**Kick-off: floor robot that vacuums and mops, with its washing station**

Our customers have hard floors with rugs on them. They own robots that mop, and they dislike what follows: rinsing dirty cloths by hand and smelling them the next day. We will make a battery floor robot that vacuums and mops in one pass, and a station that charges it, washes its mop pads and dries them. Plan for 100,000 sets a year.

**Station**
- It stands against a wall: at most 470 mm wide, 500 mm high with its lid shut, and 480 mm deep with the robot parked.
- It holds at least 3 l of usable clean water and 3 l of waste.
- Washed pads are dry by morning.
- Supply is 230 V, 108 W at most, through an IEC 60320 C14 inlet.
- Water must stay away from mains parts, and a fire in the supply must stay contained.
- People will lean on the open lid: allow 10 N at its front edge.

**Robot**
- At most 125 mm high and 360 mm wide, to get under sofas and between chair legs.
- Suction of 5,000 Pa with the inlet shut, and room for 300 ml of dust.
- It wipes a path of at least 230 mm and presses on the floor with at least 8 N in total.
- Wet cloth must clear carpet with a 10 mm pile.
- It crosses 15 mm doorsills and drives at 0.25 m/s or more.
- It runs for 40 minutes with everything at full power.

**Both**
- Together no more than 13 kg dry, since one person carries the box home.
- Emptying, refilling and clearing hair need no tools.

Expect hair, grit, detergent and damp. Processes and suppliers are open.

## Design

## What the limits leave room for

The robot should weigh about 3.6 kg before wiring (an estimate), so I work with 35 N. A full tank weighs about 45 N. The station's footprint is tight: a 327 mm robot needs a 355 mm bay, which leaves little of the 470 mm width.

| Choice | Taken | Alternative | Why it loses |
|---|---|---|---|
| Tanks | side by side over the bay | beside or behind it | one 154 mm tank makes 355 + 154 = 509 mm of width, or 426 + 154 = 580 mm of depth |
| Mop | two spinning pads | one dragged cloth | the station would need its own scrubbing drive; spinning pads scrub themselves on a ribbed plate |
| Pad drive | one motor, geared to both | a motor each | the five-sided pads reach 66.4 mm, but their axes are 128 mm apart, so corners clash unless they stay in phase |
| Pad lift | raise the spindles | raise the gearbox | its motor ends at 85.9 mm; 12 mm more would hit the deck at 87.5 mm |
| Waste | air pump on a sealed tank | water pump in the waste line | hair and grit would pass through the pump |

## Pads that push the tail up

Each mop spring has a rate of 0.44 N/mm and is pressed 11.2 mm, which gives 4.9 N. The pads sit 88 mm behind the axle and take weight off the tyres. Two steel plates of 107 g each therefore lie over the pads. Moments about the caster leave each tyre about 8.7 N, or 8.3 N once the floor carries the roller. That only matches the 8.4 N with which its arm pushes down, so the plates must be heavier or the wheel springs softer, and then it needs a test. Without the plates it would be 6.8 N at most, and the tail would rise.

## Wheels on swinging arms

Each arm pivots 55 mm ahead of the axle and lets its wheel drop 26.6 mm. The motor lies on the pivot, so it hardly adds to the swinging load. Three spur stages give 46/12 × 46/12 × 48/12 = 58.8:1, and 4,800 rpm becomes 0.30 m/s on a 70 mm tyre. The same gear sizes serve the mops.

At peak, 0.8 N m puts 42 N on the last pair of teeth. They are 4 mm wide with module 0.8, which gives about 37 MPa at the acetal pinion's root. Acetal yields at about 65 MPa, so it bears short peaks; fatigue, and the damp nylon wheel's teeth, have still to be worked out.

| Axis | Needed | Available |
|---|---|---|
| Wheels | 7 N of drag from stalled pads (10 N × 0.7) | 20 N from the motors (2 × 0.35 N m / 35 mm), 12 N from grip |
| Mops | 2 × 4.9 N × 0.7 × 45 mm = 0.31 N m | 0.42 N m at 180 rpm |
| Lift | 2 × 10.2 N of spring, plus wet pads: about 23 N | 34 N; the M4 thread holds without power |
| Roller | 2.8 N × 0.7 × 19.5 mm = 0.04 N m | 0.06 N m at 1,300 rpm through a 4:1 belt |

The wheel shafts run in sintered bushes and the roller in sealed ball bearings. The pads' geared hubs each run in two bronze bushes.

## Dirt, from floor to filter

A finned rubber roller floats on the floor and throws dirt backward over a lip, up a flue and through a flap into the bin. A folded rubber sleeve joins the floating flue to the chassis. The fan sits behind the filter, so only cleaned air reaches it. Its 54 mm impeller runs at 88 m/s at 31,000 rpm; 0.6 × 1.2 × 88² is 5,600 Pa, in line with its 5,500 Pa rating.

## Wash water and mains in one tower

A peristaltic pump feeds clean water; its rollers pinch the tube at rest, so the tank can't siphon. Waste rises 397 mm from the sump to the standpipe's mouth, which takes 3.9 kPa; the air pump is relieved at 10 kPa. A float shuts the air line before water reaches the pump.

The well under the tanks drains into the wash tray. A wall parts the tanks from the mains wiring. The supply stands on raised seats under a flame-retardant cover, with its slots turned away from the hoses.

The robot reverses up 5° between two rollers, which leave it 4.5 mm on each side. Humps ahead of the tyres help to hold it against the charging leaves.

## Pieces at 100,000 a year

| Family | Material | Process and what it asks |
|---|---|---|
| Shells but the station's rear one, chassis, tray floor, tanks | ABS | injection moulding; 2.4–3.2 mm main walls, draft, slides for side features |
| Station's rear shell, bay roof, back frame, supply cover | ABS V0 | the same, but 2 mm walls for the cover |
| Gear cases, mop gearbox, yoke | PA6-GF30 | moulding; stiff thin walls |
| Gears, cradles, hinge blocks | acetal, with some gears PA6 | moulding; gear gates lie clear of thrust faces |
| Tank lids | PP | moulding; latches twist |
| Dust bin, windows | PC | moulding |
| Lip, flap, feet | EPDM | die-cut from sheet |
| Pads | felt | die-cut |
| Sleeve of the flue | EPDM | pressed |
| Counterweights | DC01 steel | stamped, zinc plated |
| Spindles | stainless steel 430 | sawn hexagon bar, turned |

Motors, fan, pumps, lidar, camera, sensors, battery, supply, bushes and screws are bought.

## Leads and hoses

Robot harnesses run from plugs on the main board, those for the rear round the bin, with free lengths to the wheel arms, roller tray and bumper. The pack plugs in from below. Hoses are tied at each end.

## Putting it together, and getting back in

Wheel, mop and roller modules are built on the bench, then go into the chassis with the main board and lidar. Shell and bumper follow, then battery and bottom cover. The station grows upward from its base: floor, roof with pumps and supply, back frame, front shell, tank well, rear shell.

The user lifts out tanks, bin and wash plate. Two finger catches free the roller's guard, the pads peel off, and the side brush pulls off its shaft.

## Check against the brief

| Target | Verdict |
|---|---|
| Station 470 × 480 × 500 mm | met: 422 wide, 426 deep with the robot (448 if an arm of the side brush points forward), 443 high |
| Robot 125 mm high, 360 mm wide | met: 113.5 and 327, or 348 over the turning side brush |
| 13 kg | 11.8 kg by estimate; to be weighed with leads and hoses |
| 3 l clean | met: 162 mm usable × 146 × 146 = 3.45 l, about 3.2 l of it before the low float bars a new wash; about 0.26 l stays below the valve's mouth |
| 3 l waste | met: 3.5 l when the float shuts |
| 300 ml of dust | met: about 360 ml beside filter and inlet |
| 5,000 Pa | fan rated 5,500 Pa; leakage in the robot to be tested |
| 230 mm path | met: 128 + 2 × 66.4 = 261 mm |
| 8 N on the floor | not shown: springs give 9.8 N, but friction of a driven hexagon (0.155 N m / 1.7 mm, half the width of a flat, × 0.2 = 18 N) can outdo its 4.9 N spring. The pads must be driven at a larger radius, then tested |
| 10 mm pile | met: pads rise 12 mm |
| 15 mm sill | missed on paper, and to be tested; torque suffices (16.5 N × 28.7 mm = 0.47 N m against 0.8 peak), but grip at the edge is doubtful: it takes 28.7 / (35 − 15) = 1.4, and I count on 0.7. The tyres need deeper blocks that hook over the edge; trials must show how deep, and how loud they are on hard floors. The caster gets there first and is stopped, since the axle of its 20 mm wheel lies below the edge: its fork must slope up in front, so that the nose slides over |
| 0.25 m/s | met: 0.30 |
| 40 minutes | met by rating: 75 Wh / 92 W = 49 minutes |
| 230 V, 108 W, C14 | met: 85 W of loads, about 98 W at the inlet; an efficiency of 85 / 108 = 79% would do |
| Dry by morning | to be tested; 40 W heater |
| Water and fire | to be tested; a V0 box surrounds the inlet's terminals, but the rear shell that holds the inlet could still burn if it were plain ABS. This shell is therefore ABS V0 too, at a higher price |
| Hair, grit, detergent, damp | not shown: the gear cases lack seals, and loaded ABS has to be soaked in the detergent |
| 10 N on the lid | hinge blocks see about 13 MPa of the 65 at which acetal yields; the lid's own lugs to be tested |
| No tools | missed for the caster, whose wheel runs on a pressed-in pin; met for tanks, bin, roller, pads, wash plate and side brush. A screw in the brush's hub would need a driver, so a magnet holds the hub on its square shaft. On a flat floor it could sink by only 4.6 mm of the 5.6 mm that it grips; whether it stays on at a doorsill has to be tested. The caster's axle must clip into its fork: the clip's spring arms have to be worked out, so that fingers can open them and a doorsill can't |

These weak spots need changes before release:
- With the pads pressed down, the humps hold only about 4 N of the 5.5 N that pushes the robot out. Friction in the wheel gearing must hold the rest, until the humps are made steeper.
- Lifted pads brush the ramp while the tyres are at its foot, so they are kept turning. A higher lift or a shallower ramp would free them.
- The gear cases are closed but have no seals. Their shafts must get some.
- The roller's fins sweep 141 mm, less than the pads wipe; the side brush feeds them on one side only. On the other, about 43 mm is wiped unswept, which calls for a second brush.

## Still open: doorsills, hair in the caster, and the pads' pressure

The model that follows still has the old tyres, caster and pad drive. Like the weak spots above, they hold up its release, because the brief asks for what they can't yet be trusted to do.

design.py (build123d, millimetres) builds the pieces and their assembly, and ends with product, the parts list, where each made piece names the folder of its shop programs. Its other words: bodies: what moves as one, the first standing still; joins: how the copies of a body hold; joints: a tree, each at 0 in the pose drawn; stops: copies that meet at the end of a range; couples: gears, screws, belts and cables; followers: pushed along until they touch; springs: their two ends; cables: drawn only; order: each copy with the way it comes from, and how far; show: about six seconds of the product at work; bends: pressed aside as the other moves; limbs: a latch, tab or flap that bends as part of its piece; yearly: how many are made in a year; spec: the ratings, loads, sizes and flows of such a product; drives: what moves each axis. Part 1 of 5:

FILE: design.py
"""Floor robot that vacuums and mops, docked in the station that washes and dries its pads."""

import functools
import math

from build123d import *


def both(*points):
    """The points and their mirror images across x = 0."""
    return [(s * p[0], *p[1:]) for p in points for s in SIDES]


# ---------------------------------------------------------------- sizes
STOUT, WALL, THIN, RIB = 3.0, 2.4, 1.8, 1.6  # station, robot, small mouldings, ribs
DRAFT, RIB_DRAFT = 1.0, 0.6
BOSS, PILOT, CLEAR = 6.4, 2.3, 3.3  # for thread-forming screws of 2.9
SMALL_BOSS, SMALL_PILOT, SMALL_CLEAR = 5.0, 1.7, 2.5  # for those of 2.2
TIGHT, PIN_TIGHT = 0.08, 0.03  # of a press fit between mouldings, and of a thin steel pin in one
SIDES = (1, -1)

# Station: origin on the floor under the middle of the shells' seam.
TOWER_HALF, TOWER_BACK, TOWER_FRONT = 211.0, 160.0, 156.6  # at the top of the plinth
SIDE_LEAN, FRONT_LEAN, SHELL_DRAFT = 1.05, 3.7, 0.8
FRONT_FULLNESS, BACK_FULLNESS, LID_FULLNESS = 3.8, 4.5, (4.0, 4.6)
PLINTH, SHELL_TOP, SHELL_WALL, SEAM = 25.0, 428.6, 3.2, 0.3
BROW_DROP, BROW_FROM, BROW_TO = 18.6, -55.0, -128.0  # the shell's top edge sinks toward the front
TUCK, TUCK_FROM = 3.3, 395.0  # the back rounds in under the rim
ARCH_TOP, ARCH_Y = 148.5, -104.0  # cut in the front shell
BAY_HALF, BAY_TOP, BAY_BACK, BAY_SPLIT, FRAME_TOP = 177.5, 144.3, 105.0, 69.5, 155.0
CHASE_HALF, CHASE_BACK = 80.0, 140.0  # shaft behind the bay for air, water and contacts
RAMP_SLOPE, AXLE_Y, AXLE_FLOOR = 5.0, -72.0, 21.5  # where the docked robot's tyres stand
RAMP_HALF, RAMP_BACK, RAMP_TIP = 177.0, -121.0, -256.0
TRACK_FROM, TRACK_TO, TRACK_PITCH = 92.0, 148.0, 7.0
FOOT_T, FOOT_LENGTH, FOOT_WIDTH = 1.0, 150.0, 22.0
BASE_TOP, BASE_CUP = FOOT_T + STOUT, 7.0
FEET = [(166, -20, 90), (-166, -20, 90), (0, 106, 0)]
BASE_SCREWS = both((190, 35), (187, -82), (101, 131))
RAMP_PEGS, PEG = both((70, -163)), 6.0
GUIDES, GUIDE_D, GUIDE_Z, GUIDE_LENGTH, GUIDE_PIN = both((172, -115)), 8.0, 21.0, 36.0, 4.0
TRAY_Y, TRAY_R, TRAY_FLOOR, TRAY_FALL, SUMP_D, SUMP_Z = 16.0, 72.0, 13.0, 1.0, 20.0, 9.0  # its floor falls toward the sump
TROUGH_X, TROUGH, STRAINER_SLOT, STRAINER_PITCH = 60.0, 10.0, 2.0, 4.5  # of the wash plate
CHOCK_X, CHOCK_AT, CHOCK = (112.0, 141.0), 12.5, 2.1
BUFFER_X, BUFFER_GAP = 86.0, 1.0  # behind the docked robot's tail
ROOF_Z = BAY_TOP + 0.2
ROOF_TOP = ROOF_Z + STOUT
ROOF_SCREWS = both((192, -45), (132, 118))
WELL_HALF, WELL_FRONT, WELL_BACK, WELL_Z, WELL_TOP = 166.0, -71.0, 97.0, 212.0, 421.6
WELL_SCREWS, WELL_SEAT = both((140, -48), (141, 74)), WELL_Z + 10  # on seats above any spilt water
TANK_X, TANK_Y, TANK, TANK_HEIGHT, TANK_WALL = 81.0, 13.0, 154.0, 193.0, 2.6  # 4.1 l
TANK_GUIDE, TANK_PLAY, TANK_LEAD_IN = 30.0, 0.4, 7.0  # two ribs of the well on each side of a tank
TANK_GUIDE_Z = (230.0, 243.0, 250.0)  # where their lead-in starts, and where they end between the tanks and at the walls
GASKET_T, GASKET_ROOM, GASKET_GRIP = 3.0, 2.0, 0.8  # the gasket is stretched over the lid's spigot
TANK_RIBS_X, TANK_RIB_Y, TANK_RIB, TANK_RIB_DROP = (-66.0, 0.0, 66.0), 20.0, 1.5, 15.5  # under the tank's lid
TORSION_BAR, LATCH_TAB = (17.0, 4.2), 7.0  # of that lid's latches: where each bar ends and its height; the thumb's lever
TANK_FOOT, TANK_FLANGE, TANK_LID_TOP = 13.0, 1.6, 4.0
TANK_Z, TANK_PORTS, PIPE, PIPE_BORE = WELL_Z + STOUT + TANK_FOOT, both((22, 62)), 8.0, 6.0
BAIL_REACH, BAIL_BAR, BAIL_HIGH, BAIL_PIN, BAIL_LUG = 66.0, 16.0, 7.0, (3.0, 8.0), (78.9, 83.4)
BAIL_Z, FLOAT_Z = TANK_HEIGHT + TANK_LID_TOP + BAIL_HIGH / 2, (22.0, 160.0)  # floats: low in the clean tank, high in the dirty one
PORTS = [(s * TANK_X + x, TANK_Y + y) for s in SIDES for x, y in TANK_PORTS]  # clean water, vent, suction, waste
WELL_DRAIN, SEALED_PORTS, SEAL_Z, PORT_TIP = PORTS[1], [PORTS[0], *PORTS[2:]], WELL_Z + 1, WELL_Z - 13  # the clean tank's vent hangs free over the well's drain
DRAIN_SPOUT, AIR_SPOUT, SPOUT_TOP, ROOF_DRAINS = (40.0, 104.0), (134.0, 38.0), ROOF_TOP + 8, both((108, 73))  # all over the tray
STANDPIPE = 190.0
DIP, DIP_BORE, DIP_PIPE, FEED_PIPE, DIP_PIPES = 6.0, 4.0, 147.0, 108.0, both((62, 122))  # clean water left, waste right
DIP_TOP, PROBE = SUMP_Z + 1.5 + DIP_PIPE, (-44.0, 104.0)
POST_X, POST_Y, POST_SEAT, POST_FOOT = 160.0, 104.0, 126.0, 89.0
BACK_SCREWS, SIDE_SCREW_Z, SIDE_SCREW_X, LUG_FACE, INSERT = (174.0, 280.0, 407.0), 398.5, 202.1, 199.4, 4.0
LEDGE, RIM_SCREWS = 424.0, both((193.5, -35), (192.5, 45), (100, 145))
LID_HALF, LID_FRONT, LID_BACK, LID_TOP, LID_T = 185.0, 93.0, 135.0, 443.0, 2.6
HINGE_OPEN = 93.0
HINGE_X, HINGE_Y, HINGE_Z, HINGE_PIN, HINGE_LENGTH = 32.0, 125.4, 434.2, 2.0, 30.0
KNUCKLE_X, KNUCKLE, HINGE_FOOT = 7.3, 8.0, -14.0
HINGE_SCREWS = both(*[(HINGE_X + s * KNUCKLE_X, HINGE_Y + HINGE_FOOT) for s in SIDES])
LIGHT, LIGHT_Y, LIGHT_Z = (46.0, 5.0), -91.5, 424.5
INLET, INLET_Z, POCKET_Y = (27.4, 19.8), 301.0, 137.0  # cut-out for IEC 60320 C14
SUPPLY, SUPPLY_AT, SUPPLY_HOLES, SUPPLY_Z = (129.0, 97.0, 30.0), (-62.0, 14.0), ((-50, 0), (12, 0)), ROOF_TOP + 4
HOOD, HOOD_TOP, HOOD_WALL, HOOD_SCREWS = (-129.5, 8.0, -37.5, 65.5), 194.0, 2.0, [(-88, -45), (-30, 73)]  # cover of the supply
TERMINAL_X, MAINS_Y, OUTPUT_Y = -4.0, 29.0, -6.0
CONTROL, CONTROL_AT, CONTROL_Z = (100.0, 60.0), (66.0, -58.0), ROOF_TOP + 8
CONTROL_HOLES = both((CONTROL[0] / 2 - 4, CONTROL[1] / 2 - 4), (CONTROL[0] / 2 - 4, 4 - CONTROL[1] / 2))
CONTROL_SOCKETS = {"contacts": (-4, -24), "thermistor": (7, -25), "probe": (27, -25), "clean level": (-21, -25), "dirty level": (-33, -25),
                   **{job: (x, 24) for job, x in (("supply", -37), ("heater", -23), ("dryer fan", -12), ("water pump", -1), ("air pump", 10), ("beacon", 20), ("lamp", 33))}}
PUMPS, PUMP_FEET, PUMP_Z = [(75, 0), (75, 50)], 19.0, ROOF_TOP + 7
DRYER_AT, DRYER, DRYER_SCREWS, DUCT_LENGTH = (0.0, 122.0), (56.0, 24.0), both((40, 0)), 110.0
BLOWER_EARS, BLOWER_FACE, EAR_T = [(-22, 100), (38, 100)], DRYER[1] / 2 - 0.3, 3.5
BEACON_AT, BEACON_Z, CABLE_WAYS, CABLE_WAY = (0.0, 104.0), 101.0, both((66, 92), (16, 96)), 11.0  # it looks through the docked robot's rear panel
LEAF_T, LEAF_R, LEAF_WIDTH, LEAF_LEGS, LEAF_BENDS, LEAF_HOLE = 0.4, 1.6, 9.0, (12.0, 35.0, 7.0, 6.0), (-90, -40, 80), 5.0
LEAF_Z, LEAF_SCREWS = ROOF_Z - 6, both((49.0, 74.36))
LEAF_FREE = 8  # degrees by which the docked robot bends each leaf back: 6 mm and 1.1 N at its nose

# Robot: origin on the floor under the wheel axle, nose toward -y.
BODY_R, FLANK, FLANK_ARC, CORNER_ARC = 163.5, 39.0, (290.0, 12.0), (103.0, 64.0)  # plan: radius and sweep of each arc
BELLY, SKIRT, FLOOR, TOP, SHOULDER = 10.0, 22.0, 26.5, 93.0, 6.0
FLOOR_TOP, DECK_TOP, COVER_INSET = FLOOR + STOUT, 90.5, 11.0
DECK = DECK_TOP - STOUT
SHELL_FRONT, BUMPER_BACK, BUMPER_Z, BUMPER_TRAVEL, TAIL_Y = -55.0, -66.0, 27.5, 4.0, 93.0
BAND, BAND_TOP, BAND_BACK, STRIP_Z, STRIP_SEAT = 1.7, 34.0, -77.0, 22.1, 25.6
FACE_Z, BEZEL, BEZEL_Y, PANE = 55.5, (66.0, 32.0), -181.5, (48.0, 19.0)  # the bezel lies behind the bumper's whole stroke
BEZEL_FOOT, BEZEL_SCREWS, CAMERA_SCREWS, CAMERA_Y = 1.7, both((14, BEZEL_Y + 20)), both((27.5, FACE_Z)), BEZEL_Y + 11
RECESS, RECESS_Y = (90.0, 42.6), -188.4  # funnel in the bumper round the bezel
EYE_X, EYE = 77.0, (19.0, 35.0)
WALL_EYE = (-102.0, -81.5, 39.0, 71.0)
PANEL, CONTACT_X, CONTACT, CONTACT_Z, CONTACT_T = (132.0, 34.0), 50.0, (17.0, 11.0), 59.0, 0.4
CONTACT_R, CONTACT_LEG = 0.5, 4.0
VENT_ROWS, VENT_COLUMNS, VENT_PITCH, VENT_AT, VENT_STEP = 7, 15, 6.05, 33.5, 2.36
LIDAR, TURRET_R, TURRET_TOP, TURRET_EAVE, COLLAR_R = (0.0, 31.0), 41.0, 113.5, 104.5, 53.0
TURRET_DOME, TURRET_POSTS, TURRET_SCREWS = 470.0, (270, 36, 144), [(s * 37.0, LIDAR[1] + t * 31) for s in SIDES for t in SIDES]
LIDAR_SCREWS, LIDAR_Z = both((62, 21), (62, 54)), 73.0
LID_SEAM, COVER_PEGS = LIDAR[1], both((118, 48), (50, 128))
LID_MAGNETS, MAGNET, KEEPER = both((112, -112), (125, 14)), (6.0, 3.0), (7.0, 0.5)
KEYS_Y, KEYS, KEY_PITCH, KEY_BOARD, KEY_SCREWS, KEY_Z = -122.5, (58.0, 16.0), 20.0, (82.0, 18.0), both((36.5, 0)), 82.5
SWITCH_HIGH, MILLED_PITCH = 1.5, 4.0  # an Alps SKQG; the grooves round the lid's front
SHELL_SCREWS, SHELL_SEAT = both((62, -151), (98, -12), (112, 72)), 80.0
BELLY_SCREWS = [*both((85, -149)), (122, -84), (-136, -82.5), *both((106, 23.5))]
CLIFFS = [(s * x, y, s * a) for x, y, a in ((53.5, -166, 7), (137, -106.5, 66), (141, 56.5, 111)) for s in SIDES]
CLIFF = (28.0, 9.0)
CARPET, CARPET_D = (28.0, -153.0), 15.0
WALL_SENSOR_SCREW = (-130.0, -92.0)
LUG_X, LUG_Y, BUMP_SPRING_Z, BUMP_SENSOR = 75.0, -156.2, 33.0, (-151.2, 56.0)  # it trips after 1.8 mm
BUMP_SEAT = -144.4
CASTER, CASTER_D, CASTER_TRAIL, CASTER_WHEEL, CASTER_SEAT, CASTER_TOP = (0.0, -160.5), 35.0, 5.0, (20.0, 15.0), 25.0, 38.0
BRUSH, BRUSH_TURN = (-99.0, -132.0), 165.0
BRUSH_MOTOR, BRUSH_SCREWS, BRUSH_SEAT = (-104.0, -107.0), [(-118, -126), (-105, -149)], 38.0
ROLLER, ROLLER_R, ROLLER_FROM, ROLLER_TO, ROLLER_BARS = (-112.5, 19.0), 19.5, -62.0, 99.0, (-9.5, 47.0)  # its fins press 0.5 onto the floor
GUARD, GUARD_Z, TRAY_Z, TUNNEL_R = (-79.5, 113.0, -138.5, -79.0), 3.5, 12.0, 20.4
LATCH_X, LATCH_WIDTH, LATCH_Y, HOOK_Y = (-45.0, 78.0), 12.0, -83.4, -136.8  # the tray's edges on which the guard's finger catches and its front hooks lie
LIP, LIP_T, LIP_FREE = 11.0, 1.0, 6.2
FLOAT_AXIS, FLOAT_ARMS, FLOAT_ANGLE, FLOAT_DROP = (-68.0, 19.0), (-74.0, 69.0), 6.5, 1.5  # 5 up and 1.2 down at the roller
CHIMNEY, CHIMNEY_TOP, ROLLER_ROOF = (-15.0, 45.0, -99.0, -83.0), 40.0, 50.0
BELLOWS = ROLLER_ROOF - CHIMNEY_TOP + 0.4  # pressed against the chassis while the roller rides on the floor
BELT_TEETH, BELT_CENTRES, BELT_X = (40, 10), 38.8, 100.5  # 2 mm pitch, 130 long
ROLLER_MOTOR = (ROLLER[0], ROLLER[1] + BELT_CENTRES)
BELT_SCREWS = [(ROLLER[0] - 12.5, 41.0), (ROLLER[0] + 12.5, 41.0), (ROLLER[0], 70.5)]
BIN, BIN_STEP, BIN_Z, BIN_TOP, BIN_WALL = (-80.0, 52.0, -104.0, -23.0), -73.0, (54.4, 36.9), 87.5, 1.8  # 410 ml with its filter
BIN_CATCHES, BIN_LATCH_Y, BIN_LATCH_Z, BIN_GASKET = (-50.0, 25.0), -50.0, 78.0, (1.0, 0.7)  # gasket: free and squeezed
FLAP_Z, FLAP_T, FLAP_OPEN, FLAP_PEGS, FLAP_PEG = BIN_Z[0] + 12, 0.5, 65.0, [(x, CHIMNEY[3] + 4.5) for x in (0, 30)], 2.2
FILTER, FILTER_AT = (96.0, 34.0), (-14.0, 63.0)
FAN, FAN_TOP, FAN_SCREWS = (-14.0, 27.0), 62.0, [(-58, -1), (31, -1), (31, 55)]
BATTERY, BATTERY_ROOF = (-66.5, 66.5, -66.0, 9.0), 34.0
PACK_SOCKET, PACK_SOCKET_SIZE, PACK_SOCKET_TOP, PACK_PLUG_Z = (80.0, -14.0), (16.0, 9.0), 44.0, 21.0  # in the floor beside the pack, open downward
WEIGHT_HALF, WEIGHT_Y, WEIGHT_R, WEIGHT_T, WEIGHTS, WEIGHT_HOLES, WEIGHT_Z = 68.0, 119.5, 150.0, 4.0, 2, both((36, 132)), 66.5
BOARD_SCREWS, BOARD_Z, BOARD_T = [(-76, -119), (44, -119), (-44, -151), (44, -151)], 66.0, 1.6
BOARD_CORNERS, BOARD_R = [(-88, -108), (-88, -143), (-54, -143), (-54, -160), (52, -160), (52, -144), (90, -144), (90, -129), (52, -129), (52, -108)], 2.0
SOCKETS = {  # first pin of each
    **{job: (x, -111.5) for job, x in (("right wheel", -84), ("speaker", -70), ("side brush", -61), ("mop", -49), ("roller", -39), ("fan", -31), ("lidar", -10), ("lift", 3), ("battery", 14.5), ("left wheel", 37))},
    "keys": (-22, -118.5), "charge": (46, -133), "eyes": (-84, -138.6),
    **{job: (x, -155) for job, x in (("cliffs", -36), ("camera", -16), ("switches", -4), ("sensors", 16))},
}
SPEAKER = (-127.0, 4.0)

# Gearing: three spur stages of 58.8 : 1 serve each wheel and the mops; teeth and pins are greased before the cases are closed
STAGES = ((0.5, 12, 46), (0.7, 12, 46), (0.8, 12, 48))  # module, teeth of pinion and wheel
SPACING = [m * (a + b) / 2 for m, a, b in STAGES]
SHIFT, IDLER_TEETH, GEAR_PIN, GEAR_ROOM, CASE_WALL = 0.3, 66, 3.0, 9.4, 2.0
IDLER_SPACING, IDLER_SHIFT = 31.43, -0.2  # of the mops' last pinion and its idler; the nylon idlers are shifted inward, so that they keep backlash when damp and warm
PIN_SEAT, PIN_VENT = 1.55, 2.2  # a step in each cover keeps the pins in
GATE_POCKET, CLUSTER_GATE, IDLER_GATE = (2.2, 0.5), (2.18, 0), (2.38, 0)  # keeps the gate's scar below a gear's thrust face: across, deep; its place
NEAR, FAR = (0.4, 4.4), (5.0, 9.0)  # the two layers of teeth, from the motor's wall
NEAR_GATE, FAR_GATE = 0.1 + GATE_POCKET[1], GEAR_ROOM - 0.1 - GATE_POCKET[1]
MOTOR_D, MOTOR_LENGTH, MOTOR_SHAFT, MOTOR_BOSS, MOTOR_HOLES, MOTOR_FLAT = 27.7, 38.0, 2.3, 10.0, 8.0, 0.85  # size 385
WHEEL_D, WHEEL_WIDTH, WHEEL_X, TREADS, RIM_R = 70.0, 24.0, 126.5, 22, 30.0
TYRE_SEAT = RIM_R - 0.7  # the tyre is stretched over its rim
WHEEL_JOURNAL = 9.65  # at its tip; the nylon has room to swell in its bush
AXLE, PIVOT, ARM_X, ARM_DROP, SLEEVE_END = (0.0, 35.0), (-54.85, 31.0), 141.5, 28.4, 97.0
ARM_SCREWS, WELL_ROOF, LEVER_TOP, SPRING_Z, SPRING_X, SPRING_POST = [(-64.6, 27.4), (-40.5, 19), (-20, 52.5)], 73.0, 84.0, 64.0, 146.5, 12.0
SPRING_PEG = 4.0  # the spring's hooks go round one on the arm and one on the chassis
ARM_PEG_Y, PEG_TIP, PEG_LIP = PIVOT[0] - 3, SPRING_X + 3, (2.4, 2.4, 2.0)  # a lip keeps the hook on the arm's peg, which turns in it: reach, width, thickness
CRADLE_SCREWS, DROP_SENSOR = [(102, -78.5), (112, -78.5), (103, -31)], (ARM_X - 1, PIVOT[0] - 5, 79.0)
MOP_X, MOP_Y, MOP_LIFT, PAD_R, PAD_LOBE, PAD_T, HUB_D = 64.0, 88.0, 12.0, 64.0, 2.4, 8.0, 32.0
MOPS = both((MOP_X, MOP_Y))
MOP_WALL_Z, MOP_SCREWS, HEX = 42.9, [(94, 82), (-94, 82), (-68, 126), (0, 150.5)], 6.0
LIFT_AT, LIFT_FACE, DOME_T, YOKE_Z, YOKE_T, LIFT_PITCH = (0.0, MOP_Y), 54.0, 1.3, 62.0, 6.0, 0.7
MOP_FLOAT = 2.0  # the yoke goes this far past the floor, and leaves the pads to their springs
SPINDLE_Z, SPINDLE_LENGTH, CLIP_GROOVE, CLIP_T, CLIP_Z = 7.5, 64.0, 4.0, 0.7, (15.5, YOKE_Z + YOKE_T)
SPINDLE_NECK, NECK_LENGTH, BUSH, SHORT_BUSH = 5.8, 12.5, (14.0, 10.0, 8.0), (16.0, 12.0, 4.0)  # round where it turns in the yoke; bushes: outside, bore, length
SPINDLE_JOURNALS = (9.58, 11.72)  # at their tips; the acetal has room to warm and swell in its bushes
LIFT_SENSORS, RECEIVER = [(13.0, 104.5, 58.0), (-13.0, 104.5, 77.5)], (0.0, 136.0, 56.0)
DOCK = Pos(0, AXLE_Y, AXLE_FLOOR) * Rot(RAMP_SLOPE, 0, 0)  # the robot's place in the station


# ---------------------------------------------------------------- sketches and features
CUT, KEEP = Mode.SUBTRACT, Mode.INTERSECT
ALONG_X = Plane.YZ  # sketch in y, z; heights are x
ALONG_Y = Plane((0, 0, 0), (1, 0, 0), (0, -1, 0))  # sketch in x, z; heights are -y


def slope(degrees):
    return math.tan(math.radians(degrees))


def polar(centre, radius, degrees):
    return centre[0] + radius * math.cos(math.radians(degrees)), centre[1] + radius * math.sin(math.radians(degrees))


def bearing_of(a, b):
    return math.degrees(math.atan2(b[1] - a[1], b[0] - a[0]))


def chain(runs):
    """A closed wire through corners (p,) and arcs (start, middle, end), with straights between them."""
    edges = []
    for run, following in zip(runs, runs[1:] + runs[:1]):
        if len(run) == 3:
            edges.append(Edge.make_three_point_arc(*run))
        if (Vector(run[-1]) - Vector(following[0])).length > 1e-5:
            edges.append(Edge.make_line(run[-1], following[0]))
    return Wire(edges)


def outline(*corners):
    """A sketch through corners (x, y) or (x, y, radius). Like every sketch here it is a function of its inset."""
    if sum(a[0] * b[1] - b[0] * a[1] for a, b in zip(corners, corners[1:] + corners[:1])) < 0:
        corners = corners[::-1]

    def wire(inset=0.0):
        runs = []
        for k, corner in enumerate(corners):
            here = Vector(corner[:2])
            u, v = (here - Vector(corners[k - 1][:2])).normalized(), (Vector(corners[(k + 1) % len(corners)][:2]) - here).normalized()
            turn, inward = math.atan2(u.cross(v).Z, u.dot(v)), Vector(-u.Y - v.Y, u.X + v.X).normalized()
            here += inward * (inset / math.cos(turn / 2))
            if len(corner) < 3 or not corner[2]:
                runs.append((here,))
                continue
            way = math.copysign(1, turn)
            radius = max(corner[2] - way * inset, 0.2)
            reach = radius * math.tan(abs(turn) / 2)
            runs.append((here - u * reach, here + inward * (way * radius * (1 / math.cos(turn / 2) - 1)), here + v * reach))
        return chain(runs)

    return wire


def symmetric(*corners):
    """An outline from its right half."""
    return outline(*corners, *[(-c[0], *c[1:]) for c in corners[::-1] if c[0]])


def rectangle(x0, x1, y0, y1, r=0):
    return outline((x0, y0, r), (x1, y0, r), (x1, y1, r), (x0, y1, r))


def pad(centre, length, width, r=0, angle=0):
    """A rectangle about its centre, its length turned by angle."""
    return outline(*[(*polar(polar(centre, a * length / 2, angle), b * width / 2, angle + 90), r) for a, b in ((-1, -1), (1, -1), (1, 1), (-1, 1))])


def hull(*circles):
    """The taut line round circles (x, y, r)."""
    reach = [max(circles, key=lambda c: c[0] * math.cos(math.radians(a)) + c[1] * math.sin(math.radians(a)) + c[2]) for a in range(1, 360, 4)]
    rim = [c for k, c in enumerate(reach) if c != reach[k - 1]]
    normals = [bearing_of(a, b) - math.degrees(math.acos((a[2] - b[2]) / math.dist(a[:2], b[:2]))) for a, b in zip(rim, rim[1:] + rim[:1])]
    return lambda inset=0.0: chain([tuple(polar(c, c[2] - inset, normals[k - 1] + f * ((normals[k] - normals[k - 1]) % 360)) for f in (0, 0.5, 1)) for k, c in enumerate(rim)])


def slot(a, b, width):
    return hull((*a, width / 2), (*b, width / 2))


def disc(centre, d):
    return lambda inset=0.0: Wire([Edge.make_circle(d / 2 - inset, Plane((*centre, 0)))])


def polygon(centre, flats, sides, angle=0):
    return outline(*[polar(centre, flats / 2 / math.cos(math.pi / sides), angle + 360 * k / sides) for k in range(sides)])


def lofted(sketch, *levels, on=Plane.XY):
    """The sketch carried through levels (height, inset)."""
    return Solid.make_loft([sketch(inset).moved(on.offset(z).location) for z, inset in levels], ruled=True)


def plate(sketch, z0, z1, inset=0.0, on=Plane.XY):
    """A straight extrusion."""
    return Solid.extrude(Face(sketch(inset).moved(on.offset(z0).location)), on.z_dir * (z1 - z0))


def drafted(sketch, z0, z1, inset=0.0, draft=DRAFT, on=Plane.XY):
    """An extrusion that narrows from z0 to z1."""
    return lofted(sketch, (z0, inset), (z1, inset + abs(z1 - z0) * slope(draft)), on=on)


def fence(sketch, z0, z1, t=RIB, draft=RIB_DRAFT, on=Plane.XY):
    """A wall round the sketch, t thick at its root z0 and drafted on both faces."""
    return drafted(sketch, z0, z1, -t, draft, on) - drafted(sketch, z0, z1, 0, -draft, on)


def turned(centre, *profile, on=Plane.XY):
    """A profile (radius, height) revolved about an upright axis."""
    face = Face(Wire.make_polygon([(r, 0, z) for r, z in profile]))
    return Solid.revolve(face, 360, Axis.Z).moved(on.location * Pos(*centre[:2]))


def post(centre, z0, z1, d, draft=DRAFT, on=Plane.XY):
    """A round boss, d across at its tip z1."""
    return turned(centre, (0, z0), (d / 2 + abs(z1 - z0) * slope(draft), z0), (d / 2, z1), (0, z1), on=on)


def pin(centre, z0, z1, d, on=Plane.XY):
    return Solid.make_cylinder(d / 2, abs(z1 - z0), on).moved(Pos(on.from_local_coords((*centre[:2], min(z0, z1))) - on.origin))


def block(x0, x1, y0, y1, z0, z1):
    return Solid.make_box(abs(x1 - x0), abs(y1 - y0), abs(z1 - z0), Plane((min(x0, x1), min(y0, y1), min(z0, z1))))


def rib(a, b, z0, z1, t=RIB, on=Plane.XY):
    """A straight rib from a to b, t thick at its root z0."""
    return drafted(pad(((a[0] + b[0]) / 2, (a[1] + b[1]) / 2), math.dist(a, b), t, 0, bearing_of(a, b)), z0, z1, 0, RIB_DRAFT, on)


def pilot(centre, z0, z1, d=PILOT, on=Plane.XY):
    """A cored hole for a thread-forming screw that enters at z0, with its lead-in."""
    way = math.copysign(1, z1 - z0)
    return turned(centre, (0, z0), (d / 2 + 0.4, z0), (d / 2, z0 + way * 0.5), (d / 2, z1), (0, z1), on=on)


def column(centre, z0, z1, d=9.0):
    """A tall screw post on a floor whose underside is z0: the post, and its core and pilot hole."""
    way = math.copysign(1, z1 - z0)
    root, neck = d / 2 + abs(z1 - z0) * slope(DRAFT), z1 - way * 9
    shoulder = d / 2 + 9 * slope(DRAFT)
    solid = turned(centre, (0, z0), (root, z0), (shoulder, neck - way), (BOSS / 2 + 0.15, neck + way), (BOSS / 2, z1), (0, z1))
    core = turned(centre, (0, z0), (root - THIN, z0), (shoulder - THIN, neck - 2 * way), (PILOT / 2, neck), (PILOT / 2, z1 - way * 0.5), (PILOT / 2 + 0.4, z1), (0, z1))
    return solid, core


def sleeve(centre, z0, z1, d):
    """A hollow post up which a screw is driven: the post and its core."""
    return post(centre, z0, z1, d), post(centre, z0, z1 - WALL, d - 2 * THIN) + pin(centre, z0, z1, CLEAR)


def add_columns(places, z0, z1, d=9.0, kind=column):
    solids, cores = zip(*[kind(p, z0, z1, d) for p in places])
    add(solids)
    add(cores, mode=CUT)


def add_bosses(places, z0, z1, deep=9.0, d=BOSS, hole=PILOT, on=Plane.XY):
    """Screw bosses from z0 to their tips z1."""
    add([post(p, z0, z1, d, on=on) for p in places])
    add([pilot(p, z1, z1 - math.copysign(deep, z1 - z0), hole, on) for p in places], mode=CUT)


def add_holes(places, z0, z1, d=CLEAR, on=Plane.XY):
    add([pin(p, z0, z1, d, on) for p in places], mode=CUT)


def flipped(shape):
    return shape.mirror(Plane.YZ)


def bent(legs, angles, t, radius, width):
    """A strip along x with straight legs and the bends between them; a positive angle folds up."""
    here, heading, lower, upper = (0, t / 2), 0, [((0, 0),)], [((0, t),)]
    for leg, angle in zip(legs, (*angles, 0)):
        here = polar(here, leg, heading)
        way = math.copysign(1, angle)
        centre = polar(here, radius + t / 2, heading + 90 * way)
        for face, off in ((lower, t / 2), (upper, -t / 2)):
            face.append(tuple(polar(centre, radius + t / 2 + way * off, heading - 90 * way + f * angle) for f in ((0, 0.5, 1) if angle else (0,))))
        here, heading = polar(centre, radius + t / 2, heading - 90 * way + angle), heading + angle
    return plate(lambda inset: chain(lower + [run[::-1] for run in upper[::-1]]), -width / 2, width / 2, on=ALONG_Y)


def tube(outer, inner, length):
    return turned((0, 0), (inner / 2, 0), (outer / 2, 0), (outer / 2, length), (inner / 2, length))


# ---------------------------------------------------------------- station: outer forms
def brow(y):
    """Height of the shells' top edge."""
    t = min(max((y - BROW_FROM) / (BROW_TO - BROW_FROM), 0), 1)
    return SHELL_TOP - BROW_DROP * t * t * (3 - 2 * t)


def ramp_z(y):
    return AXLE_FLOOR + (y - AXLE_Y) * slope(RAMP_SLOPE)


def full_point(degrees, half, front, back, fullness=(FRONT_FULLNESS, BACK_FULLNESS), lean=0.0):
    """A point of a rounded square about the origin."""
    c, s = polar((0, 0), 1, degrees)
    n, depth = (fullness[1], back) if s > 0 else (fullness[0], front)
    r = (abs(c) ** n + abs(s) ** n) ** (-1 / n)
    return (half - slope(lean) * abs(depth * r * s)) * r * c, depth * r * s


def tower_point(degrees, z, inset=0.0):
    tuck = TUCK * (max(z - TUCK_FROM, 0) / (SHELL_TOP - TUCK_FROM)) ** 2
    rise = z - PLINTH
    return full_point(degrees, TOWER_HALF - rise * slope(SIDE_LEAN) - inset, TOWER_FRONT - rise * slope(FRONT_LEAN) - inset, TOWER_BACK - tuck - inset, lean=SHELL_DRAFT)


def curve(point):
    """A closed wire of a back and a front half through point(degrees)."""
    halves = []
    for start in (0, 180):
        ways = [(Vector(point(a + 0.001)) - Vector(point(a))) * 6000 for a in (start, start + 179.999)]
        halves.append(Edge.make_spline([point(start + 6 * k) for k in range(31)], ways, parameters=list(range(31)), scale=False))
    return Wire(halves)


def tower_plan(z):
    return lambda inset=0.0: curve(lambda a: tower_point(a, z, inset))


@functools.cache
def tower(inset, z0=PLINTH - 5, z1=SHELL_TOP + 4):
    sections = lambda *heights: [curve(lambda a: (*tower_point(a, z, inset), z)) for z in heights]
    if z1 <= TUCK_FROM:
        return Solid.make_loft(sections(z0, z1), ruled=True)
    return Solid.make_loft(sections(z0, TUCK_FROM), ruled=True).fuse(Solid.make_loft(sections(TUCK_FROM, (TUCK_FROM + z1) / 2, z1)))


def under_ramp(drop=0.0):
    """All that lies below the plane which the robot climbs."""
    return plate(outline((-300, -40), (200, -40), (200, ramp_z(200) - drop), (-300, ramp_z(-300) - drop)), -260, 260, on=ALONG_X)


def under_tray(drop=0.0):
    """All that lies below the tray's floor."""
    z = lambda y: TRAY_FLOOR + (DIP_PIPES[1][1] - y) * slope(TRAY_FALL) - drop
    return plate(outline((-300, -40), (200, -40), (200, z(200)), (-300, z(-300))), -260, 260, on=ALONG_X)


def track_ribs(ys):
    return [plate(outline((y - 0.9, ramp_z(y) - 0.5), (y + 0.9, ramp_z(y) - 0.5), (y + 0.6, ramp_z(y) + 0.5), (y - 0.6, ramp_z(y) + 0.5)), s * TRACK_FROM, s * TRACK_TO, on=ALONG_X) for y in ys for s in SIDES]


BAY = symmetric((BAY_HALF, -200), (BAY_HALF, BAY_BACK, 90), (CHASE_HALF, BAY_BACK, 5), (CHASE_HALF, CHASE_BACK, 8))
TONGUE = symmetric((0, -175, 1200), (180, -166, 22), (180, -100))
TRAY = symmetric((MOP_X + TRAY_R, TRAY_Y - TRAY_R, 68), (MOP_X + TRAY_R, TRAY_Y + TRAY_R, 58), (CHASE_HALF - 6, TRAY_Y + TRAY_R, 3.5), (CHASE_HALF - 6, CHASE_BACK - 4, 6))
WELL = rectangle(-WELL_HALF, WELL_HALF, WELL_FRONT, WELL_BACK, 24)
TANK_PLAN = pad((0, 0), TANK, TANK, 20)


# ---------------------------------------------------------------- station: shells, rim and lid
def make_front_shell():
    dip = [(y, brow(y)) for y in (BROW_FROM + k * (BROW_TO - BROW_FROM) / 6 for k in range(7))]
    side = Wire([Edge.make_spline(dip, [(-1, 0), (-1, 0)]), *Wire.make_polygon([dip[-1], (-170, dip[-1][1]), (-170, 450), (20, 450), (20, SHELL_TOP), dip[0]], close=False).edges()])
    arch = outline((20, PLINTH), (ARCH_Y, PLINTH, 22), (ARCH_Y, ARCH_TOP, 33), (-170, ARCH_TOP), (-170, 0), (20, 0))
    ears = pin((0, SIDE_SCREW_Z), -220, 220, 9.4, ALONG_X)
    with BuildPart() as shell:
        add(tower(0))
        add(block(-220, 220, -SEAM / 2, 170, 0, 450) - tower(SHELL_WALL / 2 + 0.1, PLINTH - 8, SHELL_TOP + 6) - ears, mode=CUT)  # half lap
        add(block(-220, 220, 3, 170, 0, 450) - ears, mode=CUT)
        add(tower(SHELL_WALL, PLINTH - 10, SHELL_TOP + 8), mode=CUT)
        add([plate(outline((-48, SIDE_SCREW_Z - 5.3), (4.2, SIDE_SCREW_Z - 4, 3.8), (4.2, SIDE_SCREW_Z + 4, 3.8), (-48, SIDE_SCREW_Z + 5.3)), s * (LUG_FACE + 0.04), s * 202, on=ALONG_X) & tower(2) for s in SIDES])
        for z in (FRAME_TOP + 0.85, 236, 306, 376):  # shelves that stiffen the face; the lowest holds the bay frame down
            web = drafted(rectangle(-230, 230, z - 1.2, z + 1.2), 152, 84, 0, 0.55, ALONG_Y)
            add((web & plate(tower_plan(z), z - 2, z + 2, 1.5)) - plate(tower_plan(z), z - 2, z + 2, 4).moved(Pos(0, 20)))
        add([plate(sketch, -220, 220, on=ALONG_X) for sketch in (lambda inset: side, arch)], mode=CUT)
        add_holes([(0, SIDE_SCREW_Z)], -220, 220, on=ALONG_X)
        add([pin((0, SIDE_SCREW_Z), s * SIDE_SCREW_X, s * 220, 6.4, ALONG_X) for s in SIDES], mode=CUT)
    return shell.part


BACK_POCKETS = (pad((0, 360), 130, 30, 10), pad((0, INLET_Z), 150, 46, 10))  # grip and cord store


def make_rear_shell():
    seats = [(s * POST_X, z) for s in SIDES for z in BACK_SCREWS]
    vents = [(s * (96 + 8 * i), 88 + 9 * j) for s in SIDES for i in range(7) for j in range(7)]
    with BuildPart() as shell:
        add(tower(0))
        add([block(-220, 220, -170, SEAM / 2, 0, 450), block(-220, 220, -170, 170, 0, PLINTH), block(-220, 220, -170, 170, SHELL_TOP, 450)], mode=CUT)
        cups = [post(p, -165, -POST_SEAT, 11, on=ALONG_Y) for p in seats] + [drafted(p, -165, -POCKET_Y + STOUT, -SHELL_WALL, 2, ALONG_Y) for p in BACK_POCKETS]
        add(tower(SHELL_WALL, PLINTH - 10, SHELL_TOP + 8).cut(*cups), mode=CUT)
        add(tower(SHELL_WALL / 2 - 0.1, PLINTH - 8, SHELL_TOP + 6) & block(-220, 220, -5, 3.3, 0, 450), mode=CUT)  # half lap
        add_holes([(0, SIDE_SCREW_Z)], -220, 220, 10, ALONG_X)
        for z in (196, 252, 338, 386):  # shelves
            web = drafted(rectangle(-230, 230, z - 1.2, z + 1.2), -160, -120, 0, RIB_DRAFT, ALONG_Y) - block(-70, 70, 100, 146, 0, 450)
            add((web & plate(tower_plan(z), z - 2, z + 2, 1.5)) - plate(tower_plan(z), z - 2, z + 2, 4).moved(Pos(0, -18)))
        add([drafted(p, -165, -POCKET_Y, 0, 2, ALONG_Y) for p in BACK_POCKETS], mode=CUT)
        add([post(p, -165, -POST_SEAT - STOUT, 6.4, on=ALONG_Y) for p in seats], mode=CUT)
        add_holes(seats, -165, -120, on=ALONG_Y)
        add_holes(vents, -165, -135, 3.6, ALONG_Y)
        add(plate(pad((0, INLET_Z), *INLET, 1), -142, -130, on=ALONG_Y), mode=CUT)
    return shell.part


def rim_edge(inset, lift):
    """A line that follows the shells' top edge."""
    def point(a):
        z = SHELL_TOP
        for _ in range(4):
            z = brow(tower_point(a, z, min(inset, SHELL_WALL))[1])
        return Vector(*tower_point(a, z, inset), z + lift)

    return point


def rim_ring(half, front, back, z, rise=0.0):
    """A line that follows the lid."""
    def point(a):
        x, y = full_point(a, half, front, back, LID_FULLNESS)
        return Vector(x, y, z + rise * max(y / back, 0) ** 3)

    return point


def crowned(inner, outer):
    """Lines of the convex face from one line to the other."""
    line = lambda t: lambda a: inner(a) + (outer(a) - inner(a)) * t + Vector(0, 0, (inner(a) - outer(a)).Z * 0.55 * t * (1 - t))
    return [line(k / 4) for k in range(5)]


def make_rim():
    top = crowned(rim_ring(LID_HALF + 3.4, 106, LID_BACK + 6.4, 434.4, 1.2), rim_edge(1.4, 3.6))
    under = crowned(rim_ring(LID_HALF + 3.8, 105.2, LID_BACK + 7.4, 431.4, 1.2), rim_edge(SHELL_WALL + 2.2, 1.6))
    section = [rim_ring(LID_HALF - 0.2, 88, LID_BACK + 4.4, LEDGE), rim_ring(LID_HALF + 1, 103, LID_BACK + 4.8, 434.2, 1.2), *top, rim_edge(0, SEAM), rim_edge(SHELL_WALL + 0.3, SEAM),
               rim_edge(SHELL_WALL + 0.5, -3), rim_edge(SHELL_WALL + 1.9, -3), *under[::-2], rim_ring(LID_HALF + 2.5, 89.5, LID_BACK + 7, WELL_TOP)]
    window = pad((0, LIGHT_Y), *LIGHT, 1)
    with BuildPart() as rim:
        add(Solid.make_loft([curve(line) for line in section], ruled=True))
        add(plate(WELL, 415, 428), mode=CUT)
        add(plate(window, 415, 440, -0.05), mode=CUT)
        add_bosses(RIM_SCREWS[:4], 432, WELL_TOP, 7.6)
        add_bosses(RIM_SCREWS[4:], 433.4, WELL_TOP, 7.6)
        for s in SIDES:  # lugs for the side screws' inserts
            add(drafted(rectangle(s * 195.6, s * (LUG_FACE + 0.33), -6, 6), 431.5, SIDE_SCREW_Z - 5, 0, RIB_DRAFT))
        add_holes([(0, SIDE_SCREW_Z)], -203, 203, INSERT, ALONG_X)
        add_holes(HINGE_SCREWS, 415, 428)
    return rim.part


def lid_crown(drop, thickness):
    """A band of the lid's doubly curved top."""
    middle, along, sag = (LID_BACK - LID_FRONT) / 2, 1900.0, 4.4
    arc = lambda z: ((-200, middle, z - sag), (0, middle, z), (200, middle, z - sag))
    band = Face(chain([arc(LID_TOP - drop), arc(LID_TOP - drop - thickness)[::-1]]))
    axis = Axis((0, middle, LID_TOP - along), (1, 0, 0))
    return Solid.revolve(band.rotate(axis, -4), 8, axis)

def make_station_lid():
    plan = lambda inset=0.0: curve(lambda a: full_point(a, LID_HALF - inset, LID_FRONT - inset, LID_BACK - inset, LID_FULLNESS))
    about_pin = lambda *corners: outline(*[(HINGE_Y + c[0], HINGE_Z + c[1], *c[2:]) for c in corners])
    with BuildPart() as lid:
        add(lid_crown(0, LID_T))
        add(drafted(plan, 432, 445, -0.5, 8), mode=KEEP)
        apron = lambda inset=0.0: curve(lambda a: full_point(a, LID_HALF - 3.6 - inset, 84.6 - inset, LID_BACK - 6 - inset, LID_FULLNESS))
        skirt = fence(apron, 443, LEDGE, 2) - plate(outline((60, 400), (60, LEDGE - 1), (100, 444), (150, 444), (150, 400)), -200, 200, on=ALONG_X)
        stiffeners = [skirt, *[rib((x, -60), (x, 100), 443, 435, 1.5) for x in (-120, -80, 80, 120)]]
        taper = plate(outline((-60, 444), (-60, 436), (90, 426.6), (130, 426.6), (130, 444)), -60, 60, on=ALONG_X)
        spars = [rib((s * HINGE_X + x, -58), (s * HINGE_X + x, HINGE_Y - 4), 443, 426, 1.8) & taper for s in SIDES for x in (-13.2, 0, 13.2)]  # carry a push on the open lid to its hinges
        lugs = [plate(about_pin((-9, 7), (-3.5, -3.3, 2), (3, -3.3, 2.6), (8.4, 1.6), (8.4, 7)), s * (HINGE_X - HINGE_LENGTH / 2), s * (HINGE_X + HINGE_LENGTH / 2), on=ALONG_X) for s in SIDES]
        below = lid_crown(1, 24)
        add([feature & below for feature in stiffeners + spars + lugs])
        fork = about_pin((-10, -10), (-10, 2.27), (11, 2.86), (11, -10))  # its roof lies on the knuckle's back when the lid is open
        add([plate(fork, x - KNUCKLE / 2 - 0.3, x + KNUCKLE / 2 + 0.3, on=ALONG_X) for x, _ in HINGE_SCREWS], mode=CUT)
        add_holes([(HINGE_Y, HINGE_Z)], -60, 60, HINGE_PIN - PIN_TIGHT, ALONG_X)
    return lid.part


def make_hinge_block():
    rise = HINGE_Z - LEDGE
    knuckle = outline((-3.4, 0), (2.345, 0), (2.19, rise + 2.2, 2.1), (-2.9, rise + 2.2, 2.1))
    with BuildPart() as hinge:
        add(drafted(rectangle(-KNUCKLE_X, KNUCKLE_X, HINGE_FOOT - 2, -6), 0, 2))
        for x in (-KNUCKLE_X, KNUCKLE_X):
            add([plate(knuckle, x - KNUCKLE, x + KNUCKLE, on=ALONG_X) & drafted(pad((x, 0), KNUCKLE, 12), 0, 14, 0, RIB_DRAFT), rib((x, -1), (x, HINGE_FOOT), 0, rise - 2.5, 3.2), post((x, HINGE_FOOT), 0, rise - 2, BOSS)])
            add([pilot((x, HINGE_FOOT), 0, rise), drafted(pad((x, -0.5), 4.4, 2.2), 0, rise - 3)], mode=CUT)
        add_holes([(0, rise)], -15, 15, HINGE_PIN + 0.2, ALONG_X)
    return hinge.part


def make_light_guide():
    plan = pad((0, 0), *LIGHT, 1)
    with BuildPart() as guide:
        add(lofted(plan, (0, 0), (4, 0), (9.6, 0.2), (10.2, 0.8)))
        add(drafted(plan, 0, 8.4, 1.5), mode=CUT)
    return guide.part


# ---------------------------------------------------------------- station: base, bay and ramp
def make_base():
    plan = tower_plan(PLINTH)
    panel = symmetric((177, -120), (177, 104, 45), (92, 104, 12), (78, 119, 12))
    with BuildPart() as base:
        add(drafted(plan, FOOT_T, PLINTH + 3, 3.05))
        add(drafted(plan, BASE_TOP, PLINTH + 4, 6.3, -RIB_DRAFT), mode=CUT)
        add([block(-220, 220, -170, ARCH_Y, BASE_TOP, 40), block(-220, 220, -170, -74, PLINTH - 0.2, 40)], mode=CUT)
        add(drafted(TONGUE, FOOT_T, BASE_TOP))
        add([post(p, BASE_TOP - 1, BASE_CUP, 10) for p in BASE_SCREWS] + [post(p, BASE_TOP - 1, 8.5, PEG, 0) for p in RAMP_PEGS])
        add([rib((x, -66), (x, 120), BASE_TOP - 0.5, TRAY_FLOOR + 1, 2) & under_tray(STOUT + 0.2) for x in range(-150, 151, 60)])
        add([rib((-170, y), (170, y), BASE_TOP - 0.5, TRAY_FLOOR - STOUT - 0.6, 2) for y in range(-50, 101, 50)])
        add([post(p, FOOT_T, BASE_CUP - STOUT, 6.6) for p in BASE_SCREWS] + [post(p, FOOT_T, 6.5, PEG - 3.2) for p in RAMP_PEGS], mode=CUT)
        add_holes(BASE_SCREWS + both((115, 120)), 0, 10)
        add(plate(panel, 0, FOOT_T + 0.4, -1.6) - plate(panel, 0, FOOT_T + 0.4, -0.4) - block(-200, 200, -130, -112, 0, 3), mode=CUT)
    return base.part


def make_foot_strip():
    with BuildPart() as foot:
        add(plate(slot(*both(((FOOT_LENGTH - FOOT_WIDTH) / 2, 0)), FOOT_WIDTH), 0, FOOT_T))
    return foot.part


def chocks(drop, inset):
    """A hump ahead of each docked tyre, which makes a pocket of the slope."""
    hump = outline((-3, -1), (-3, 0), (-CHOCK_AT, CHOCK), (-CHOCK_AT - 2, CHOCK), (-CHOCK_AT - 15, 0), (-CHOCK_AT - 15, -1))
    return [plate(hump, s * (CHOCK_X[0] + inset), s * (CHOCK_X[1] - inset), on=ALONG_X).moved(Pos(0, 0, -drop) * DOCK) for s in SIDES]


def make_dock_floor():
    sump = DIP_PIPES[1]
    with BuildPart() as floor:
        add(drafted(tower_plan(45), 5, 45, 7) - block(-220, 220, -170, ARCH_Y + 0.3, 0, 50))
        add(drafted(rectangle(-RAMP_HALF, RAMP_HALF, RAMP_BACK + 0.3, -60), 5, 45))
        add(under_ramp(), mode=KEEP)
        add(under_ramp(STOUT) - (drafted(TRAY, 45, 5, -STOUT) - under_tray(STOUT)), mode=CUT)
        add(fence(BAY, 10, BAY_SPLIT, 3.0) - under_ramp(1) - block(-220, 220, -210, ARCH_Y + 0.3, 0, 80))
        add(drafted(TRAY, 45, 5) - under_tray(), mode=CUT)
        add(post(sump, TRAY_FLOOR - 1, SUMP_Z - STOUT, SUMP_D + 2 * WALL))
        add(post(sump, TRAY_FLOOR + 1, SUMP_Z, SUMP_D), mode=CUT)
        add(chocks(0, 0))
        add(chocks(STOUT, STOUT), mode=CUT)
        add([rib((12 - RAMP_HALF, y), (RAMP_HALF - 12, y), ramp_z(y) - 1, BASE_TOP, 2) for y in (RAMP_BACK + 2, AXLE_Y)])
        add([rib((s * x, -68), (s * x, 100), 40, TRAY_FLOOR - 2, 2.2) & under_ramp(1) for s in SIDES for x in (146, 166)])
        add(track_ribs([RAMP_BACK + 4 + TRACK_PITCH * k for k in range(3)]))
        for x, y in BASE_SCREWS:
            if y < 0:
                add_bosses([(x, y)], ramp_z(y) - 1, BASE_CUP)
            else:
                add_columns([(x, y)], ramp_z(y) + 0.6, BASE_CUP)
        for x, y in ROOF_SCREWS:
            add_columns([(x, y)], ramp_z(y) - STOUT - 0.8, ROOF_Z, 11)
        add([post(p, ramp_z(p[1]) - 1, GUIDE_Z - 0.2, 8.8) for p in GUIDES] + [post(p, ramp_z(p[1]) - 1, 9, 8.6) for p in GUIDES])
        add_holes(GUIDES, 5, 25, GUIDE_PIN)
    return floor.part


def make_bay_frame():
    opening = outline((BAY_HALF, -30), (BAY_HALF, BAY_TOP, 24), (-BAY_HALF, BAY_TOP, 24), (-BAY_HALF, -30))
    cheek = outline((-116, BASE_TOP - 1), (-116, 45), (-120.5, 45), (-121.5, BASE_TOP + 2.2, 24), (-149, BASE_TOP + 1.6), (-149, BASE_TOP - 1))
    side = outline((-170, BASE_TOP + 0.78), (ARCH_Y - 0.3, BASE_TOP + 0.1), (ARCH_Y - 0.3, PLINTH), (-76, PLINTH + 0.3), (-76, FRAME_TOP - 0.3), (ARCH_Y - 1, FRAME_TOP), (-170, FRAME_TOP - 0.7))  # drafted from the parting
    with BuildPart() as frame:
        add(tower(SHELL_WALL + 0.3, 0, 160))
        add(tower(SHELL_WALL + 0.3 + STOUT, -2, 162) - drafted(opening, 160, -ARCH_Y, -STOUT - 1.2, RIB_DRAFT, ALONG_Y), mode=CUT)
        add([plate(cheek, s * 170, s * 190, on=ALONG_X) & drafted(rectangle(s * (BAY_HALF - 1), s * (BAY_HALF + 3), 0, 50), 115, 150, 0, RIB_DRAFT, ALONG_Y) for s in SIDES])
        add(plate(side, -220, 220, on=ALONG_X), mode=KEEP)
        add(drafted(opening, -ARCH_Y - 1, 165, 0, -RIB_DRAFT, ALONG_Y), mode=CUT)
        add(block(-220, 220, -170, 0, BAY_SPLIT - 0.5, BAY_SPLIT + 0.5) - tower(SHELL_WALL + 1.1, 60, 80), mode=CUT)  # seam
    return frame.part


def make_ramp():
    foot = symmetric((0, RAMP_TIP - 1.6, 1500), (RAMP_HALF, RAMP_TIP + 7, 66), (RAMP_HALF, RAMP_BACK))
    crest = symmetric((0, RAMP_TIP + 13, 1500), (RAMP_HALF - 5, RAMP_TIP + 20, 58), (RAMP_HALF - 5, RAMP_BACK - 0.3))
    on_slope = lambda wire, drop: wire.transform_geometry(Matrix([[1, 0, 0, 0], [0, 1, 0, 0], [0, slope(RAMP_SLOPE), 1, ramp_z(0) - drop]]))
    at = lambda wire, z: wire.moved(Pos(0, 0, z))
    hollow = symmetric((0, RAMP_TIP + 5, 1500), (RAMP_HALF - 2.6, RAMP_TIP + 12, 62), (RAMP_HALF - 2.6, RAMP_BACK - 2))
    ceiling = symmetric((0, RAMP_TIP + 14, 1500), (RAMP_HALF - 7, RAMP_TIP + 21, 56), (RAMP_HALF - 7, RAMP_BACK - STOUT))
    with BuildPart() as ramp:
        add(Solid.make_loft([foot(), at(foot(), 1.2), on_slope(crest(), 0)], ruled=True))
        stays = [rib((x, -240 + abs(x) / 8), (x, -126), 18, -0.01, 1.8) for x in (-136, -88, -50, 0, 50, 88, 136)] + [post(p, 16, BASE_TOP, PEG + 3.6) for p in RAMP_PEGS]
        stays += [lofted(pad((x, y), width, length, 8), (0.5 - STOUT, 0), (-1.1 - STOUT, 4)).moved(DOCK) for x, y, width, length in ((0, -144, 42, 58), *both((36, -113, 21, 108)))]  # under the caster and the troughs
        add(Solid.make_loft([at(hollow(), -0.5), on_slope(ceiling(), STOUT)], ruled=True).cut(*stays), mode=CUT)
        add(drafted(TONGUE, -1, BASE_TOP, -0.5), mode=CUT)
        add_holes(RAMP_PEGS, 0, 9.5, PEG + 0.3)
        add(track_ribs([RAMP_BACK - 3 - TRACK_PITCH * k for k in range(14)]))
        add([plate(outline((y - 0.9, ramp_z(y) - 0.5), (y + 0.9, ramp_z(y) - 0.5), (y + 0.6, ramp_z(y) + 0.5), (y - 0.6, ramp_z(y) + 0.5)), s * TRACK_FROM, s * (TRACK_TO - 9 * k), on=ALONG_X)
             for k, y in ((1, RAMP_BACK - 3 - TRACK_PITCH * 14), (2, RAMP_BACK - 3 - TRACK_PITCH * 15)) for s in SIDES])
        add([lofted(pad((s * 36, -112), 20, 108, 8), (0.5, 0), (-1.1, 4)).moved(DOCK) for s in SIDES], mode=CUT)  # troughs beside the caster's track
    return ramp.part


def make_guide_roller():
    with BuildPart() as roller:
        add(tube(GUIDE_D, GUIDE_PIN + 0.3, GUIDE_LENGTH))
    return roller.part


GUIDE_PIN_PROFILE = ((0, -47), (GUIDE_PIN / 2 - 0.3, -47), ((GUIDE_PIN + PIN_TIGHT) / 2, -46.4), ((GUIDE_PIN + PIN_TIGHT) / 2, 0), (3.3, 0), (3.3, 1), (2.8, 1.5), (0, 1.5))
GUIDE_KNURL = (-46, -38)  # bites into the floor's boss


def make_guide_pin():
    with BuildPart() as guide:
        add(turned((0, 0), *GUIDE_PIN_PROFILE))
    return guide.part


def make_wash_plate():
    """Water falls on its tail, fills the gutter, and runs through the weir into a blind trough under each pad, where it rises into the cloth.
    Its rear skirt is the strainer ahead of the sump, and comes out with it to be rinsed."""
    side, front, back, feed = MOP_X + TRAY_R - 6, TRAY_Y - TRAY_R + 6, TRAY_Y + TRAY_R - 6, DIP_PIPES[0]
    half, inner, gutter, tail, weir = CHASE_HALF - 7.2, feed[0] - 10, back + 16, feed[1] + 9, back + 4.5
    plan = outline((side, front, 62), (side, back, 52), (half, back, 3), (half, tail, 4), (inner, tail, 4), (inner, gutter, 3), (-half, gutter, 4), (-half, back, 3), (-side, back, 52), (-side, front, 62))
    centres, foot = both((MOP_X, TRAY_Y)), TRAY_FLOOR - 1
    with BuildPart() as washer:
        add(drafted(plan, foot, 48) & (under_ramp(2.2) + (under_ramp(-2.8) & block(-80, 80, back + 3.2, 140, 0, 60))))
        add([drafted(plan, foot, 48, 2) & under_ramp(4.2), drafted(plan, 48, 30, 2.4) - under_ramp(2.2), under_tray()], mode=CUT)
        scrapers = [rib(polar(c, 20, a), polar(c, 60, a + 12), 18, 40, 2.6) for c in centres for a in range(135, 376, 60)]
        troughs = [fence(pad((s * TROUGH_X, weir), TROUGH - 2, 100, 3), 18, 40, 2.2) - block(-80, 80, weir, 160, 0, 60) for s in SIDES]
        add([(s & under_ramp(0.05)) - under_ramp(3) for s in scrapers + troughs])
        add([(rib((x0, weir), (x1, weir), 28, 40, 2) & under_ramp(-2.6)) - under_ramp(3) for x0, x1 in ((1.2 - half, -TROUGH_X - 2.5), (2.5 - TROUGH_X, TROUGH_X - 2.5), (TROUGH_X + 2.5, half - 1.2))])
        add_holes([polar(c, r, a) for c in centres for r in (34, 50) for a in range(52, 360, 60) if math.sin(math.radians(a)) < 0], 15, 40, 6)  # drains, on the low side
        add([drafted(pad((s * MOP_X / 2, front), 24, 30), foot, 18.4, 0, 3) for s in SIDES], mode=CUT)  # water passes under the front skirt
        add([drafted(pad((-63 + k * STRAINER_PITCH, gutter - 1), STRAINER_SLOT, 6), foot, 21.5) for k in range(25)], mode=CUT)
    return washer.part


def buffer(x):
    """A gusset that stops the robot's tail before the leaves are overbent."""
    face = lambda z: tuple((DOCK * Pos(x, math.sqrt((BODY_R + BUFFER_GAP - (z - SKIRT) * slope(SHELL_DRAFT)) ** 2 - (abs(x) - 1) ** 2), z)).position)[1:]
    low, high = face(TOP - 26), face(TOP + 30)
    return rib((x, 40), (x, BAY_BACK + 2), ROOF_Z + 1, low[1] - 1, 2.6) & plate(outline(low, (BAY_BACK + 3, low[1]), (BAY_BACK + 3, high[1]), high), x - 2, x + 2, on=ALONG_X)
